**Kick-off: hand punch pliers for 1/8 in rivet holes**

Ceiling fitters join suspended grid, wall angle and light trim with 1/8 in blind rivets, and drill every hole overhead. They want pliers that punch the hole with one hand, with no cord and no chips.

**What it must do**
- Punch mild steel up to 0.4 mm thick (shear strength 345 MPa). The rivet needs a hole of 3.28 to 3.38 mm.
- Reach across a 15/16 in (23.8 mm) grid face from its edge.
- Get over a folded lip up to 8 mm high on that edge.
- Need no more than 350 N of squeeze from one hand.
- Leave the sheet free when the handles are opened.
- Not trap a finger when shut. ISO 13854 asks for 25 mm.

**Limits**
- At most 300 mm long and 0.5 kg, because it is held overhead and carried in a pouch.
- Dusty, dry sites, −10 to 40 °C. Nothing may fall out of it over people's heads.
- Worn cutting parts must be replaceable.

**Business**
- 6,000 a year.
- Works cost under €18, since it sells against a drill the fitter already owns.
- We are a general hand-tool maker: forging, presswork, gravity and pressure die casting, machining, cold heading, hardening, grinding, welding, plastics moulding and assembly. Plating, casting heat treatment, springs and standard hardware come from suppliers nearby.

Please come back with a layout, the sums behind it, and a plain list of what it doesn't meet.

---

## What the hole costs in force and travel

The cut takes π × 3.32 × 0.4 × 345 = 1,440 N. That load runs through the whole tool.

The lip sets the travel. It needs 8.4 mm with the sheet, so I leave 11 mm between the die and the face that strips the sheet. The point must also push the slug 2.2 mm into the die and sink over 1 mm behind the stripping face. The stroke is about 14.5 mm.

## Keeping the point off the die's edge

The die bore is 3.40 mm and the point 3.32 mm. That leaves 0.04 mm a side, a tenth of the sheet.

| Layout | Result |
|---|---|
| Punch fixed in a swinging jaw | With the reach asked for, the jaw's radius is about 40 mm. Over 2.2 mm of entry the point moves 2.2² / 80 = 0.06 mm sideways and hits the die |
| Sliding punch, toggle linkage | Lower force at the cut, but two more links and at least two more pins, against the €18 |
| Sliding punch, one lever | One pivot and a straight punch. **Drawn**, though its squeeze rules it out |

The frame is a C with the die in its nose and the punch guided in the other arm. The guide is 20 mm long with 0.01 mm of play on the 5.99 mm shank. At nominal sizes the point floats about 0.01 mm at the die.

A lever nose sliding on the punch head would drag it sideways with about 0.15 × 1,440 = 216 N. That acts 25 mm behind the guide and loads its rear end with 216 × 45 / 20 = 490 N. A roller rolls across the head instead. At the cut it stands 1.8 mm off the axis, so each end of the guide sees 1,440 × 1.8 / 20 = 130 N.

## Squeeze against hand span

The roller sits 27 mm from the pivot, and the handles swing from 43° open to 8° shut. At the cut the load has a lever of 26.2 mm. With the middle of the hand 110 mm out, the squeeze is 1,440 × 26.2 / 110 = 343 N before friction.

- A 20 mm arm would bring this to 250 N, but the same stroke would need the handles open to 60°.
- Handles lengthened to the 300 mm limit would give about 250 N, but open some 170 mm over the grips. They already open to 140 mm.

I've drawn 27 mm and the shorter handles. That still asks too much of one hand: the toggle linkage must replace this lever, worked out for 350 N at mid-grip, a smaller span and a return spring, and costed against the €18.

## Getting the sheet off again

The sheet clings to the point. I allow 150 N to strip it. A return spring that strong would add 150 × 26 / 110 = 35 N to a squeeze that has none to spare. Instead, two fingers on the lever pull the punch head back when the handles are spread, and the guide boss holds the sheet.

## A light C that doesn't spread

The two castings fill about 0.12 litres: 0.3 kg in aluminium, 0.9 kg in iron. The 0.5 kg limit settles it.

The band over the throat is 18 mm thick and 16.5 mm deep. As a straight beam it sees 1,440 × 37 / (18 × 16.5² / 6) + 5 = 70 MPa. The curve raises that, and I estimate a peak near 100 MPa, still to be tested. A356-T6 yields at 165 MPa or more.

Pressure die casting traps gas in such thick sections, and they blister in T6 treatment. Gravity dies suit both the sections and 6,000 a year.

## Pieces and processes

| Piece | Material | Process, and what it asks of the shape |
|---|---|---|
| Frame | A356-T6 | Gravity die cast, milled, drilled, reamed. 2° draft, 0.3 mm stock on the throat faces |
| Lever | A356-T6 | Cast solid, then the fork is slotted and both cheeks reamed together. A root of two flats that a cutter can reach |
| Punch, die | Tool steel O1 | Turned, hardened, ground, blackened. A short point, a relief behind the die's land |
| Roller | 100Cr6 | Turned, hardened, ground in the bore and on the tread |
| Pins (2) | 16MnCr5 | Cold headed, groove rolled, case hardened, ground. A small head |
| Grips (2) | TPE | Injection moulded on a core with 0.5° of taper |
| Slug cap | TPE | Injection moulded. A short hollow plug under a flat lid |

Bought parts are two oil-soaked bronze bushes, 6 × 10 × 10 mm, two snap rings to DIN 7993 A6, and one round-head grooved pin to ISO 8746, 2 × 8 mm, for the slug cap. One pin design serves both the pivot and the roller, which saves a set of heading tools.

## Die and guide in one bore

One 10 mm bore is reamed through both arms of the C, so die and bushes share an axis. The die stands 13 mm out of the nose, so a lip turned that way hangs behind it. It is 22 mm long overall and passes into the 24 mm throat.

Its shoulder takes the cut: 1,440 N on 87 mm² is 17 MPa. Only its press fit stops it dropping into the throat. The shank is ground to s6, giving 0.008 to 0.032 mm of interference. Aluminium gains about 0.002 mm on it at 40 °C.

## Keeping the slugs in

An open nose would drop a slug for every hole. A soft cap closes it, its plug squeezed by 0.2 mm a side in the 11 mm outlet. A grooved pin through one ear keeps the cap on the tool. The other ear stands out past the nose, so a fingertip can lift the cap like a lid.

The room behind it is about 780 mm³. Half filled, that takes 780 / 2 / 3.5 = 110 slugs.

## Order of assembly

1. Press the die into the nose, with a hollow drift through the empty guide bore.
2. Press in both bushes from behind, on a sizing mandrel piloted in the die. Push the slug cap into the nose and drive in its pin.
3. Oil the punch and slide it in from behind.
4. Pass the fork over the frame's web, then fit the pivot pin and its ring.
5. Fit the roller, its oiled pin and its ring.
6. Stretch the grips on over the knobbed handle ends.

## Check against the brief

| Target | Verdict |
|---|---|
| Hole 3.28 to 3.38 mm | To be tested; the point is 3.32 mm |
| 0.4 mm steel | Not yet shown: the band's estimated peak is 100 MPa against 165 MPa yield, but the lever's notched cheeks and the fatigue of both castings must still be worked out; peak stress to be tested |
| Reach 23.8 mm | Met: 28.9 mm at the die face. At 23.8 mm the sheet's edge touches the throat's curve about 2 mm early, so it strips slightly tilted |
| Lip 8 mm | Met: 11 mm gap, lip turned toward the nose. The hole must be over 7.25 mm from it |
| Squeeze 350 N | Missed for a whole hand: 343 N before friction at 110 mm, and about 420 N with it at mid-grip. Met only toward the grip ends, about 280 N |
| Sheet freed on opening | To be tested. The point ends over 1 mm behind the stripping face |
| Finger gap 25 mm | Missed: about 10 mm at the grips' mouths, 24 mm at their ends. The handles must stand 16 mm further apart, which widens the span, and the gap ahead of the grips must be covered |
| Length 300 mm | Met: 259 mm |
| Mass 0.5 kg | About 0.42 kg estimated as drawn. The linkage, its spring, the gap cover and the thicker corners must share the 0.08 kg left; to be weighed with them |
| Dust, −10 to 40 °C | To be tested; nothing is sealed |
| Nothing falls out | Open at the nose: its captive cap holds about 110 slugs, but overfilled it can be pushed open. With the nose up, whether a slug can slip back through the die is to be tested. Pins are held by head and ring, the cap's pin by its grooves, the punch by roller and fingers. The die's hold is to be tested warm |
| Replaceable cutting parts | Met: the punch comes out once the pins are drawn. The die is a workshop job, and takes two new bushes, since its drift needs their bore empty |
| €18 | Not costed. Served by one pin design and standard bushes; the slug cap and its pin add to it, the linkage adds two links, at least two pins and a spring, and the gap cover and the slug cap's firmer catch and full indicator come on top |

Weak spots:
- Two 0.4 mm layers need both hands and could take the worst corners past yield. These must be thickened to carry both layers, within the 0.5 kg.
- Castings that miss their T6 treatment would yield at about the rated load. So I have each batch tested for hardness before it is machined.
- With no spring, the fitter spreads the handles, and stripping comes near full opening, where one hand hardly spans them. The linkage's return spring must do the stripping, within the 350 N.
- Fully open, the roller starts on the rim of the punch head, so its pin needs oil.
- The slug cap must be emptied every 100 slugs, and the leaflet must say so. Overfilled, they back up into the die and the point can push the cap open. A leaflet won't prevent that, so the cap needs a firmer catch and a way to show when it is full before release.

I haven't drawn the linkage, the handle gap with its cover, the thicker corners or the slug cap's firmer catch and full indicator into the model below yet. They hold up its release.

design.py (build123d, millimetres) builds the pieces and their assembly, and ends with product, the parts list, where each made piece names the folder of its shop programs. Its other words: bodies: what moves as one, the first standing still; joins: how the copies of a body hold; joints: a tree, each at 0 in the pose drawn; holds_by: the pair that keeps a setting, or hand, or load; flexible: thin and springy; stops: copies that meet at the end of a range; followers: pushed along until they touch; order: each copy with the way it comes from, and how far; show: about six seconds of the product at work; stands: false if it is held, hung or bolted down; pushed: stays until it is moved on; yearly: how many are made in a year; spec: the ratings, loads, sizes and flows of such a product.

FILE: design.py
"""Hand C-frame punch for 1/8 in rivet holes. Both castings have the main pivot as origin and their mid-plane at z = 0."""
import math
from functools import cache

from build123d import *


# The castings are too thick for a pressure die, so they are gravity die cast
DRAFT, EDGE_R, BLEND_R = 2, 1.5, 1.2  # the castings' walls, outside edges and inside corners
POSE = 24  # angle between the handles as drawn
SHUT, OPEN = 8, 43

# Frame
AXIS_Y = -28  # the line of punch and die
WEB, BAND = 3.5, 9  # half thicknesses
WEB_TOP, WEB_UNDER, FRAME_TOP = 14.5, -15, 21
NOSE_X, GUIDE_END_X, BOSS_R, BOSS_LIP = -90, -26, 9, 0.5
SEAT_X, STRIPPER_X, FACE_STOCK, FACE_CUTTER = -71, -47, 0.3, 8  # the two milled faces of the throat
THROAT_TOP, THROAT_R = 1, 11.5  # deep enough to reach across a 15/16 in ceiling grid
BAND_FRONT, BAND_REAR, BAND_TOP = -80.5, -38, 17.5
RAMP_X, RAMP_L = 20.5, 3.2  # behind the fork the web thickens toward the handle
CROSS_RIB_X, CROSS_RIB_W, CROSS_RIB_TOP, CROSS_RIB_LIP = 26, 8.5, 5.2, 0.3
OUTLET_D, OUTLET_DEPTH = 11, 8  # the slugs collect here, behind the cap
SEAT_D, PIN_HOLE = 10, 6  # reamed; one bore runs through both bosses and seats the die and the guide bushes
# The web's top dips over the pivot, so that the lever lands far from it: open in front, shut on a milled flat behind
DIP_FRONT, DIP_REAR, DIP_Y, DIP_RAMP, STOP_Y = -16, 11.5, 13, 2.5, 13.7
# Two oil-soaked bushes to ISO 2795 guide the punch; they are pressed in on a sizing mandrel piloted in the die
BUSH_BORE, BUSH_L, BUSH_CHAMFER = 6, 10, 0.3

# Lever, with its handle along x
CHEEK, RIB = 8, 11  # half thicknesses
ARM, RIB_R = 27, 6.2  # pivot to roller, and the rib that joins them
SLOT = WEB + 0.2  # half width of the milled fork, with room for the cast web's scatter
NOTCH_R = 3  # at the root of the roller's arm, where the cheeks are most stressed; rounded as a cast corner must be
NECK_BLEND, HAUNCH = 2, 2  # where the handle leaves the cheeks
# The finger that pulls the punch back, in corners of (x, y, radius)
FINGER = [(-27, -12.5, 22), (-24.4, -29.2, 4.4), (-15.4, -27.6, 4.4), (-17.3, -15.2, 4), (-16, -11.8, 1), (-12, -12.3, 6)]

# Handles: a T-section with its round back outward
HANDLE_H, HANDLE_W, FLANGE, BACK_R, STEM = 17, 16, 8.5, 6, 4.5  # STEM: half thickness of the T's web
FRAME_MOUTH, FRAME_HANDLE_Y = 40.5, -1  # where the grips begin
LEVER_MOUTH, LEVER_HANDLE_Y = 38, 23
# Just inside the grip the T fills out to a tang with a knob at its end
TANG_START, TANG_SHORT, TANG_RAMP, TANG_DRAFT, TEE_END = 1, 3, 30, 0.5, 10
FRAME_HANDLE = Pos(FRAME_MOUTH, FRAME_HANDLE_Y) * Rot(X=180)
LEVER_HANDLE = Pos(LEVER_MOUTH, LEVER_HANDLE_Y)

GRIP_H, GRIP_W, GRIP_WALL, GRIP_LIP = 20, 19, 1.6, 0.8
STRETCH = 0.3  # a side, over the tang
# Their swollen ends, in rows of (length from the mouth, inner edge, outer edge, half thickness)
FRAME_GRIP_END = [(98, -10, 10, 9.5), (103.5, -10, 11, 9.5), (108.5, -10, 13.5, 9.6), (113, -10, 15.5, 9.7), (117, -8.5, 15.2, 9.2),
                  (120.5, -5.7, 13.2, 7.8), (123, -2.8, 10.8, 5.7), (124.7, 0.5, 7.6, 2.9), (125.3, 3.1, 5.1, 0.8)]
LEVER_GRIP_END = [(93, -10, 10, 9.5), (97.5, -10, 10.3, 9.5), (101.5, -10, 12, 9.6), (105.5, -9.9, 12.7, 9.4), (109, -8.8, 11.5, 8.5),
                  (111.5, -6.5, 9.2, 6.8), (113, -3.8, 6.4, 4.5), (113.8, -1.2, 3.8, 2.2), (114, 0.3, 2.3, 0.8)]

# Punch and die: a 1/8 in blind rivet wants a hole of 3.28 to 3.38
LAND_D, LAND_L, RELIEF_D, RELIEF_POINT = 3.4, 1.5, 4.5, 140
POINT_D, SHANK_D = LAND_D - 0.08, BUSH_BORE - 0.01  # the close guide keeps the point off the die's edge
PUNCH_L = 55.5  # fully open, the point sinks into the guide boss, which strips the sheet
POINT_L, NECK_L, NECK_R, SHEAR = 6, 1.5, 2, 12
HEAD_D, HEAD_T, HEAD_EDGE, HEAD_LIP, HEAD_ROOT = 13, 4, 0.5, 0.3, 0.6
DIE_D, DIE_L, CHAMFER = 14.5, 13, 0.5
DIE_SHANK_D = SEAT_D + 0.028  # ground to s6, so that it stays tight in a warm aluminium seat
DIE_SHANK_L, LEAD_L, LEAD = 9, 1.5, 0.3  # pressed in by a hollow drift through the empty guide boss
UNDERCUT_D, UNDERCUT_W = 9.4, 1.5  # lets the shoulder seat

# Roller and pins: one pin serves twice, put in from opposite sides
ROLLER_D, ROLLER_W = 17, 2 * SLOT - 0.2
PIN_D, PIN_L, PIN_HEAD_D, PIN_HEAD_T = PIN_HOLE - 0.04, 26, 8, 4
PIN_TIP_R, PIN_HEAD_R, PIN_RIM_R = 0.8, 1, 0.3
RING_WIRE, RING_GAP, GROOVE_D, GROOVE_R = 0.8, 1.5, 5.2, 0.5  # snap ring and groove to DIN 7993 A6
END_PLAY = 0.6  # lets the ring seat whatever the cast width of the fork
GROOVE_AT = 2 * RIB + END_PLAY + RING_WIRE / 2

# Slug cap: a soft lid on the nose. A grooved pin to ISO 8746 through one ear keeps it on; the other ear lifts it
CAP_D, CAP_T, CAP_EAR_W, CAP_PLUG_L, CAP_BORE = 14, 1.8, 5, 3, 8
CAP_SQUEEZE = 0.2  # a side, in the outlet
CAP_PIN_R, CAP_PIN_D, CAP_PIN_L, CAP_PIN_HEAD_D, CAP_PIN_HEAD_T = 8.8, 2, 8, 3.5, 1.2  # CAP_PIN_R: from the die's axis


def tan(degrees):
    return math.tan(math.radians(degrees))


def polar(radius, degrees):
    return radius * math.cos(math.radians(degrees)), radius * math.sin(math.radians(degrees))


def rounded(*corners):
    """A polygon, anticlockwise, from corners (x, y) or (x, y, radius)."""
    with BuildSketch() as shape:
        Polygon(*[c[:2] for c in corners], align=None)
        for x, y, radius in (c for c in corners if len(c) == 3):
            fillet(shape.vertices().sort_by_distance((x, y, 0))[0], radius)
    return shape.sketch


def pad(outline, height, edge=EDGE_R, belly=0):
    """A drafted plate on the mid-plane with a rounded top edge; belly rounds its side toward -y more fully."""
    with BuildPart() as plate:
        extrude(outline, height, dir=(0, 0, 1))
        draft(plate.faces() - plate.faces().filter_by(Plane.XY), Plane.XY, DRAFT)
        rim = plate.edges().group_by(Axis.Z)[-1]
        if belly:
            fillet(rim.group_by(Axis.Y)[0], belly)
            rim = plate.faces().filter_by(lambda face: face.bounding_box().min.Z > 0.01).edges()
            rim -= rim.filter_by(Axis.X).filter_by_position(Axis.Y, -math.inf, outline.bounding_box().min.Y + belly + 1)
        fillet(rim, edge)
    return plate.part


def foot(part, level, raised):
    """The inside corners where a raised piece stands on the face at that level."""
    return part.edges().filter_by_position(Axis.Z, level - 0.01, level + 0.01).filter_by(lambda edge: raised.distance_to(edge @ 0.5) < 0.001)


def egg_section(x, inner, outer, half):
    """An egg, fuller toward the handle's back."""
    upper = [(1, 0), (0.91, 0.55), (0.58, 0.91), (0.1, 1), (-0.45, 0.85), (-0.88, 0.5), (-1, 0)]
    ring = upper + [(u, -w) for u, w in upper[-2:0:-1]]
    points = [Vector(x, (outer + inner + u * (outer - inner)) / 2, w * half) for u, w in ring]
    return Wire([Edge.make_spline(points, periodic=True, parameters=list(range(len(ring) + 1)))])


def grip_form(end, depth=0):
    """A grip's outside, or the same form at a depth under it, where it narrows toward the knob so that a core draws."""
    rows = [(end[0][0] * k / 12, -GRIP_H / 2, GRIP_H / 2, GRIP_W / 2) for k in range(12)] + end
    sections = []
    for x, inner, outer, half in rows:
        under = depth and depth + x * tan(TANG_DRAFT)
        middle, size = (outer + inner) / 2, 1 - 2 * under / max(GRIP_H, outer - inner)
        sections.append(egg_section(x * (1 - depth / end[-1][0]), middle + size * (inner - middle), middle + size * (outer - middle), size * half))
    form = Solid.make_loft(sections)
    return form if depth else form.fillet(GRIP_LIP, form.faces().sort_by(Axis.X)[0].edges())


def tang(end):
    """It fills the grip, and its knob keeps the grip on."""
    with BuildPart() as bar:
        add(grip_form(end, GRIP_WALL - STRETCH))
        for side in (1, -1):
            split(bisect_by=Plane((TANG_START, 0, 0), z_dir=(1, 0, side * tan(TANG_RAMP))))
            split(bisect_by=Plane((end[-1][0] - TANG_SHORT, 0, 0), z_dir=(-1, 0, side * tan(DRAFT))))
    return bar.part


def frame_web():
    """The plate that runs from the nose to the tang; its edges end sunk in the band and in the handle's back."""
    inner, outer = FRAME_HANDLE_Y + HANDLE_H / 2, FRAME_HANDLE_Y - HANDLE_H / 2 + CROSS_RIB_LIP
    nose, heel, tail, sunk = NOSE_X + BOSS_LIP, GUIDE_END_X - BOSS_LIP, FRAME_MOUTH + TEE_END - 2, 4
    front, rear, instep = SEAT_X - sunk, STRIPPER_X + sunk, AXIS_Y + BOSS_R - sunk
    outline = rounded((nose, instep), (front, instep), (front, THROAT_TOP + sunk), (rear, THROAT_TOP + sunk), (rear, instep), (heel, instep),
                      (heel, WEB_UNDER, 2.5), (4, WEB_UNDER, 20), (19, outer, 25),  # clears the roller
                      (tail, outer), (tail, inner), (29, inner, 18), (18, WEB_TOP, 16),
                      (DIP_REAR, WEB_TOP, 3), (DIP_REAR - DIP_RAMP, DIP_Y, 3), (DIP_FRONT + DIP_RAMP, DIP_Y, 3), (DIP_FRONT, WEB_TOP, 3),
                      (-29, WEB_TOP, 12), (BAND_REAR, FRAME_TOP, 14), (nose, FRAME_TOP, 17))
    with BuildPart() as web:
        extrude(outline, BAND, dir=(0, 0, 1))
        draft(web.faces() - web.faces().filter_by(Plane.XY), Plane.XY, DRAFT)
        with BuildSketch(Plane.XZ):
            add(rounded((NOSE_X, WEB), (RAMP_X, WEB, 10), (RAMP_X + RAMP_L, STEM, 3), (tail + 1, STEM), (tail + 1, BAND + 1), (NOSE_X, BAND + 1)))
        extrude(amount=2 * FRAME_TOP, both=True, mode=Mode.SUBTRACT)
        sides = web.faces().filter_by(lambda face: face.bounding_box().min.Z < 0.01)
        fillet(sides.edges().filter_by_position(Axis.Z, WEB - 0.01, BAND), EDGE_R)
    return web.part


@cache
def frame_casting():
    outer, tail = FRAME_HANDLE_Y - HANDLE_H / 2, FRAME_MOUTH + TEE_END
    sole, instep, rib_end = AXIS_Y - BOSS_R, AXIS_Y + BOSS_R, CROSS_RIB_X + CROSS_RIB_W
    front, rear = SEAT_X + FACE_STOCK, STRIPPER_X - FACE_STOCK
    band = pad(rounded((NOSE_X, sole), (front, sole), (front, THROAT_TOP, THROAT_R), (rear, THROAT_TOP, THROAT_R), (rear, sole),
                       (GUIDE_END_X, sole), (GUIDE_END_X, instep, 2), (BAND_REAR, instep, 3), (BAND_REAR, BAND_TOP, 13),
                       (BAND_FRONT, BAND_TOP, 11), (BAND_FRONT, instep, 3), (NOSE_X, instep, 2)), BAND, belly=BAND)
    back = pad(rounded((CROSS_RIB_X, outer), (tail, outer), (tail, outer + FLANGE), (rib_end, outer + FLANGE, 2),
                       (rib_end, CROSS_RIB_TOP, 3.5), (CROSS_RIB_X, CROSS_RIB_TOP, 3.5)), HANDLE_W / 2, edge=1.8, belly=BACK_R)
    with BuildPart() as frame:
        add(frame_web())
        for raised, level in ((band, WEB), (back, STEM)):
            add(raised)
            fillet(foot(frame, level, raised), BLEND_R)
        mirror(about=Plane.XY)
        add(FRAME_HANDLE * tang(FRAME_GRIP_END))
    return frame.part


def make_frame():
    with BuildPart() as frame:
        add(frame_casting())
        with BuildSketch():  # flat faces for the die's shoulder and for stripping the sheet
            with Locations(((SEAT_X + STRIPPER_X) / 2, AXIS_Y)):
                RectangleRounded(STRIPPER_X - SEAT_X, DIE_D + FACE_CUTTER + 1, FACE_CUTTER / 2)
            with Locations((0, STOP_Y)):  # the shut stop
                Rectangle(CROSS_RIB_X, HANDLE_H, align=Align.MIN)
        extrude(amount=BAND + 1, both=True, mode=Mode.SUBTRACT)
        Hole(PIN_HOLE / 2)
        with Locations(Plane((NOSE_X, AXIS_Y, 0), z_dir=(-1, 0, 0))):
            CounterBoreHole(SEAT_D / 2, OUTLET_D / 2, OUTLET_DEPTH, GUIDE_END_X - NOSE_X + 1)
        up, aside = polar(CAP_PIN_R, 45)  # a corner of the nose that carries no load
        with Locations(Plane((NOSE_X, AXIS_Y + up, -aside), z_dir=(-1, 0, 0))):
            Hole(CAP_PIN_D / 2, CAP_PIN_L)
    return frame.part


def fork_root(reach=35):
    """Rear end, apex and front end of the fork's root. Its two flats land on the web as the lever's stops."""
    shut, wide = STOP_Y / math.cos(math.radians(SHUT)), WEB_TOP / math.cos(math.radians(OPEN))
    apex = (wide - shut) / (tan(OPEN) - tan(SHUT))
    return (reach, shut - reach * tan(SHUT)), (apex, shut - apex * tan(SHUT)), (-reach, wide + reach * tan(OPEN))


@cache
def lever_casting():
    """The fork is cast solid."""
    back, tail = LEVER_HANDLE_Y + HANDLE_H / 2, LEVER_MOUTH + TEE_END
    under, flange = back - HANDLE_H, back - FLANGE
    cheek = pad(rounded((-10.5, back, 21), *FINGER, (-RIB_R - 1, -11.7, NOTCH_R), (-1, -ARM - 1), (5.5, -ARM - 1),
                        (23.5, flange, 3), (tail, flange), (tail, back)), CHEEK)
    crown = rounded((-2 * ARM, 0), (back, 0), (back - CHEEK * tan(DRAFT), CHEEK, BACK_R), (-2 * ARM, CHEEK))
    stem = pad(rounded((0, under - HAUNCH), (tail - 2, under), (tail - 2, LEVER_HANDLE_Y + 3), (0, LEVER_HANDLE_Y + 3)), STEM)
    with BuildSketch() as arm:
        with Locations((0, -ARM / 2)):
            SlotCenterToCenter(ARM, 2 * RIB_R, rotation=90)
    rib = pad(arm.sketch, RIB)
    with BuildPart() as lever:
        add(cheek)
        extrude(Plane.YZ * crown, tail, both=True, mode=Mode.INTERSECT)  # the handle's round back runs on over the fork
        add(stem)
        fillet(foot(lever, STEM, cheek), NECK_BLEND)
        add(rib)
        fillet(foot(lever, CHEEK, rib), BLEND_R)
        mirror(about=Plane.XY)
        add(LEVER_HANDLE * tang(LEVER_GRIP_END))
    return lever.part


def make_lever():
    rear, apex, front = fork_root()
    with BuildPart() as lever:
        add(lever_casting())
        with BuildSketch():
            Polygon(rear, apex, front, (front[0], -2 * ARM), (rear[0], -2 * ARM), align=None)
        extrude(amount=SLOT, both=True, mode=Mode.SUBTRACT)
        with Locations((0, 0), (0, -ARM)):
            Hole(PIN_HOLE / 2)
    return lever.part


def grip(end):
    with BuildPart() as sleeve:
        add(grip_form(end))
        add(grip_form(end, GRIP_WALL), mode=Mode.SUBTRACT)
    return sleeve.part


def make_frame_grip():
    return grip(FRAME_GRIP_END)


def make_lever_grip():
    return grip(LEVER_GRIP_END)


def make_guide_bush():
    with BuildPart() as bush:
        Cylinder(SEAT_D / 2, BUSH_L, align=(Align.CENTER, Align.CENTER, Align.MIN))
        Hole(BUSH_BORE / 2)
        chamfer(bush.edges().filter_by(GeomType.CIRCLE), BUSH_CHAMFER)
    return bush.part


def make_punch():
    """Along z, from the back of the head."""
    neck = PUNCH_L - POINT_L
    with BuildPart() as punch:
        with BuildSketch(Plane.XZ):
            add(rounded((0, 0), (HEAD_D / 2, 0, HEAD_EDGE), (HEAD_D / 2, HEAD_T, HEAD_LIP), (SHANK_D / 2, HEAD_T, HEAD_ROOT),
                        (SHANK_D / 2, neck - NECK_L), (POINT_D / 2, neck, NECK_R), (POINT_D / 2, PUNCH_L), (0, PUNCH_L)))
        revolve(axis=Axis.Z)
        for side in (1, -1):  # two bevels shear the sheet without pushing the point aside
            split(bisect_by=Plane((0, 0, PUNCH_L), z_dir=(side * tan(SHEAR), 0, -1)))
    return punch.part


def make_die():
    """Along z, from the shoulder; the cutting face is on top."""
    shank, land = DIE_SHANK_D / 2, DIE_L - LAND_L
    with BuildPart() as die:
        with BuildSketch(Plane.XZ):
            Polygon((RELIEF_D / 2, -DIE_SHANK_L), (shank - LEAD, -DIE_SHANK_L), (shank, LEAD_L - DIE_SHANK_L), (shank, -UNDERCUT_W),
                    (UNDERCUT_D / 2, -UNDERCUT_W), (UNDERCUT_D / 2, 0), (DIE_D / 2, 0), (DIE_D / 2, DIE_L - CHAMFER), (DIE_D / 2 - CHAMFER, DIE_L),
                    (LAND_D / 2, DIE_L), (LAND_D / 2, land), (RELIEF_D / 2, land - (RELIEF_D - LAND_D) / 2 / tan(RELIEF_POINT / 2)), align=None)
        revolve(axis=Axis.Z)
    return die.part


def make_roller():
    with BuildPart() as roller:
        Cylinder(ROLLER_D / 2, ROLLER_W)
        chamfer(roller.edges().filter_by(GeomType.CIRCLE), CHAMFER)
        Hole(PIN_HOLE / 2)
    return roller.part


def pin_section(shank):
    return rounded((0, -PIN_L), (shank / 2, -PIN_L, PIN_TIP_R), (shank / 2, 0), (PIN_HEAD_D / 2, 0, PIN_RIM_R),
                   (PIN_HEAD_D / 2, PIN_HEAD_T, PIN_HEAD_R), (0, PIN_HEAD_T))


def make_pin():
    """The head stands on z = 0, the shank points down."""
    with BuildPart() as pin:
        with BuildSketch(Plane.XZ):
            add(pin_section(PIN_D))
            with Locations((GROOVE_D / 2 + GROOVE_R, -GROOVE_AT)):
                Circle(GROOVE_R, mode=Mode.SUBTRACT)
        revolve(axis=Axis.Z)
    return pin.part


def make_snap_ring():
    gap = math.degrees(2 * math.asin(RING_GAP / PIN_HOLE))
    with BuildPart() as ring:
        Torus(PIN_HOLE / 2, RING_WIRE / 2, major_angle=360 - gap, rotation=(0, 0, gap / 2))
    return ring.part


def make_slug_cap():
    """Along z, into the nose; the lid lies under z = 0."""
    with BuildPart() as cap:
        with BuildSketch():
            Circle(CAP_D / 2)
            SlotCenterToCenter(2 * CAP_PIN_R, CAP_EAR_W, rotation=45)
        extrude(amount=-CAP_T)
        Cylinder(OUTLET_D / 2 + CAP_SQUEEZE, CAP_PLUG_L, align=(Align.CENTER, Align.CENTER, Align.MIN))
        Cylinder(CAP_BORE / 2, CAP_PLUG_L, align=(Align.CENTER, Align.CENTER, Align.MIN), mode=Mode.SUBTRACT)
        chamfer(cap.edges().group_by(Axis.Z)[-1], CHAMFER)
        with Locations(polar(CAP_PIN_R, 45)):
            Hole(CAP_PIN_D / 2 + 0.1)
    return cap.part


def make_cap_pin():
    """The head stands on z = 0, the shank points down."""
    with BuildPart() as pin:
        Cylinder(CAP_PIN_D / 2, CAP_PIN_L, align=(Align.CENTER, Align.CENTER, Align.MAX))
        Cylinder(CAP_PIN_HEAD_D / 2, CAP_PIN_HEAD_T, align=(Align.CENTER, Align.CENTER, Align.MIN))
        fillet(pin.edges().group_by(Axis.Z)[-1], 0.8)
    return pin.part


MID = PIN_L - RIB  # height of the mid-plane as the tool lies on its side
ROLLER_AT = polar(ARM, POSE - 90)
PUSH, PULL = 7.3, 7.3  # the punch's travel from where it is drawn, by the roller and by the fingers
RATED = 1440  # newtons at the point: pierces 0.4 mm mild steel

if __name__ == "__main__":
    on_frame, on_lever = Pos(Z=MID), Pos(Z=MID) * Rot(Z=POSE)
    pin, ring, bush = make_pin(), make_snap_ring(), make_guide_bush()
    assembly = Compound(children=[
        on_frame * make_frame(),  # Frame-1
        on_frame * FRAME_HANDLE * make_frame_grip(),  # Frame grip-1
        on_frame * Pos(SEAT_X, AXIS_Y) * Rot(Y=90) * make_die(),  # Die-1
        on_frame * Pos(NOSE_X, AXIS_Y) * Rot(Y=90) * make_slug_cap(),  # Slug cap-1
        on_frame * Pos(NOSE_X, AXIS_Y) * Rot(Y=90) * Pos(*polar(CAP_PIN_R, 45), -CAP_T) * Rot(X=180) * make_cap_pin(),  # Cap pin-1
        *[on_frame * Pos(STRIPPER_X + k * BUSH_L, AXIS_Y) * Rot(Y=90) * bush for k in range(2)],  # Guide bush
        on_frame * Pos(ROLLER_AT[0] - ROLLER_D / 2, AXIS_Y) * Rot(Y=-90) * make_punch(),  # Punch-1
        on_lever * make_lever(),  # Lever-1
        on_lever * LEVER_HANDLE * make_lever_grip(),  # Lever grip-1
        on_lever * Pos(0, -ARM) * make_roller(),  # Roller-1
        on_lever * Pos(0, 0, -RIB) * Rot(X=180) * pin,  # Pin-1
        on_lever * Pos(0, -ARM, RIB) * pin,  # Pin-2
        on_lever * Pos(0, 0, GROOVE_AT - RIB) * Rot(Z=90) * ring,  # Snap ring-1
        on_lever * Pos(0, -ARM, RIB - GROOVE_AT) * Rot(Z=90) * ring,  # Snap ring-2
    ])

product = {
    "name": "Hand C-frame punch for 1/8 in rivet holes",
    "yearly": 6000,

    "pieces": {
        # Both castings go out for T6 heat treatment before machining; the shop has no step for it
        "Frame": {"folder": "frame", "material": "aluminium A356", "finish": "#939da3 cast aluminium"},
        "Lever": {"folder": "lever", "material": "aluminium A356", "finish": "#939da3 cast aluminium"},
        "Punch": {"folder": "punch", "material": "tool steel O1", "finish": "blackened steel"},
        "Die": {"folder": "die", "material": "tool steel O1", "finish": "#322843 blackened steel"},
        "Roller": {"folder": "roller", "material": "bearing steel 100Cr6", "finish": "blackened steel"},
        "Pin": {"folder": "pin", "material": "case-hardening steel 16MnCr5", "finish": "blackened steel"},
        "Snap ring": {"bought": "round wire snap ring DIN 7993 A6, on a shaft 6, wire 0.8", "material": "spring steel",
                      "finish": "blackened steel", "grams": 0.07, "flexible": True},
        "Guide bush": {"bought": "sintered bronze bush 6 x 10 x 10", "material": "sintered bronze SINT-A50, oil-soaked",
                       "finish": "#6f6552 bronze", "grams": 3.32},
        "Frame grip": {"folder": "frame_grip", "material": "TPE", "finish": "#145a47 glossy plastic"},
        "Lever grip": {"folder": "lever_grip", "material": "TPE", "finish": "#145a47 glossy plastic"},
        "Slug cap": {"folder": "slug_cap", "material": "TPE", "finish": "#145a47 glossy plastic"},
        "Cap pin": {"bought": "round-head grooved pin ISO 8746, 2 x 8", "material": "steel", "finish": "blackened steel", "grams": 0.28},
    },
    "bodies": {
        "frame": ["Frame-1", "Die-1", "Guide bush-1", "Guide bush-2", "Slug cap-1", "Cap pin-1", "Frame grip-1"],
        # The pins are slip fits, captive between head and ring, and free to turn; they are counted with the lever
        "lever": ["Lever-1", "Lever grip-1", "Pin-1", "Pin-2", "Snap ring-1", "Snap ring-2"],
        "roller": ["Roller-1"],
        "punch": ["Punch-1"],
    },
    "joins": [["Die-1", "Frame-1", "press"], ["Guide bush-1", "Frame-1", "press"], ["Guide bush-2", "Frame-1", "press"],
              ["Frame grip-1", "Frame-1", "snap"], ["Lever grip-1", "Lever-1", "snap"],  # stretched on, and caught behind the knobs
              ["Slug cap-1", "Frame-1", "snap"], ["Cap pin-1", "Frame-1", "press"],  # the soft plug is squeezed into the outlet
              ["Snap ring-1", "Pin-1", "snap"], ["Snap ring-2", "Pin-2", "snap"]],
    "joints": [
        {"name": "squeeze", "type": "hinge", "on": "frame", "moves": "lever", "at": [0, 0, MID], "axis": [0, 0, -1],
         "range": [POSE - OPEN, POSE - SHUT], "holds_by": "hand"},
        {"name": "rolling", "type": "hinge", "on": "lever", "moves": "roller", "at": [*ROLLER_AT, MID], "axis": [0, 0, 1]},
        # The round punch can also turn in its guide, and its travel ends where the lever's does
        {"name": "stroke", "type": "slide", "on": "frame", "moves": "punch", "at": [STRIPPER_X, AXIS_Y, MID], "axis": [-1, 0, 0], "range": [-PULL, PUSH]},
    ],
    "stops": [{"joint": "squeeze", "at": POSE - angle, "between": ["Lever-1", "Frame-1"]} for angle in (OPEN, SHUT)],
    "followers": [{"joint": "stroke", "between": ["Punch-1", "Roller-1", "Lever-1"], "pushed": True}],  # no spring: the roller pushes, the fingers pull
    "order": [
        {"put": ["Frame-1"]},
        {"put": ["Die-1"], "path": [[DIE_SHANK_L + 1, 0, 0], [0, -30, 0]]},
        {"put": ["Guide bush-1"], "from": [1, 0, 0], "travel": 25},
        {"put": ["Guide bush-2"], "from": [1, 0, 0], "travel": 15},
        {"put": ["Slug cap-1"], "from": [-1, 0, 0], "travel": 10},
        {"put": ["Cap pin-1"], "from": [-1, 0, 0], "travel": 12},
        {"put": ["Punch-1"], "from": [1, 0, 0], "travel": 40},
        {"put": ["Lever-1"], "from": [0, 1, 0], "travel": 65},
        {"put": ["Pin-1"], "from": [0, 0, -1], "travel": 30},
        {"put": ["Snap ring-1"], "from": [0, 0, 1], "travel": 10},
        {"put": ["Roller-1"], "from": [1, -1, 0], "travel": 30},
        {"put": ["Pin-2"], "from": [0, 0, 1], "travel": 30},
        {"put": ["Snap ring-2"], "from": [0, 0, -1], "travel": 10},
        {"put": ["Frame grip-1"], "from": [1, 0, 0], "travel": FRAME_GRIP_END[-1][0]},
        {"put": ["Lever grip-1"], "from": [*polar(1, POSE), 0], "travel": LEVER_GRIP_END[-1][0]},
    ],
    "show": [{"move": {"squeeze": POSE - SHUT}, "seconds": 1.5}, {"move": {"squeeze": POSE - OPEN}, "seconds": 1.8},
             {"move": {"squeeze": POSE - SHUT}, "seconds": 1.5}, {"move": {"squeeze": 0}, "seconds": 1.2}],
    "stands": False,

    "spec": {
        "work": [{"drive": "squeeze", "by": "hand", "out": "stroke", "travel": PUSH + PULL, "newtons": RATED}],
        "loads": [{"joint": "squeeze", "newtons": 280},  # at the ends of the grips
                  {"on": "Die-1", "newtons": RATED, "way": [-1, 0, 0], "at": [SEAT_X + DIE_L, AXIS_Y, MID]}],
        "size": [259, None, None],
    },
}
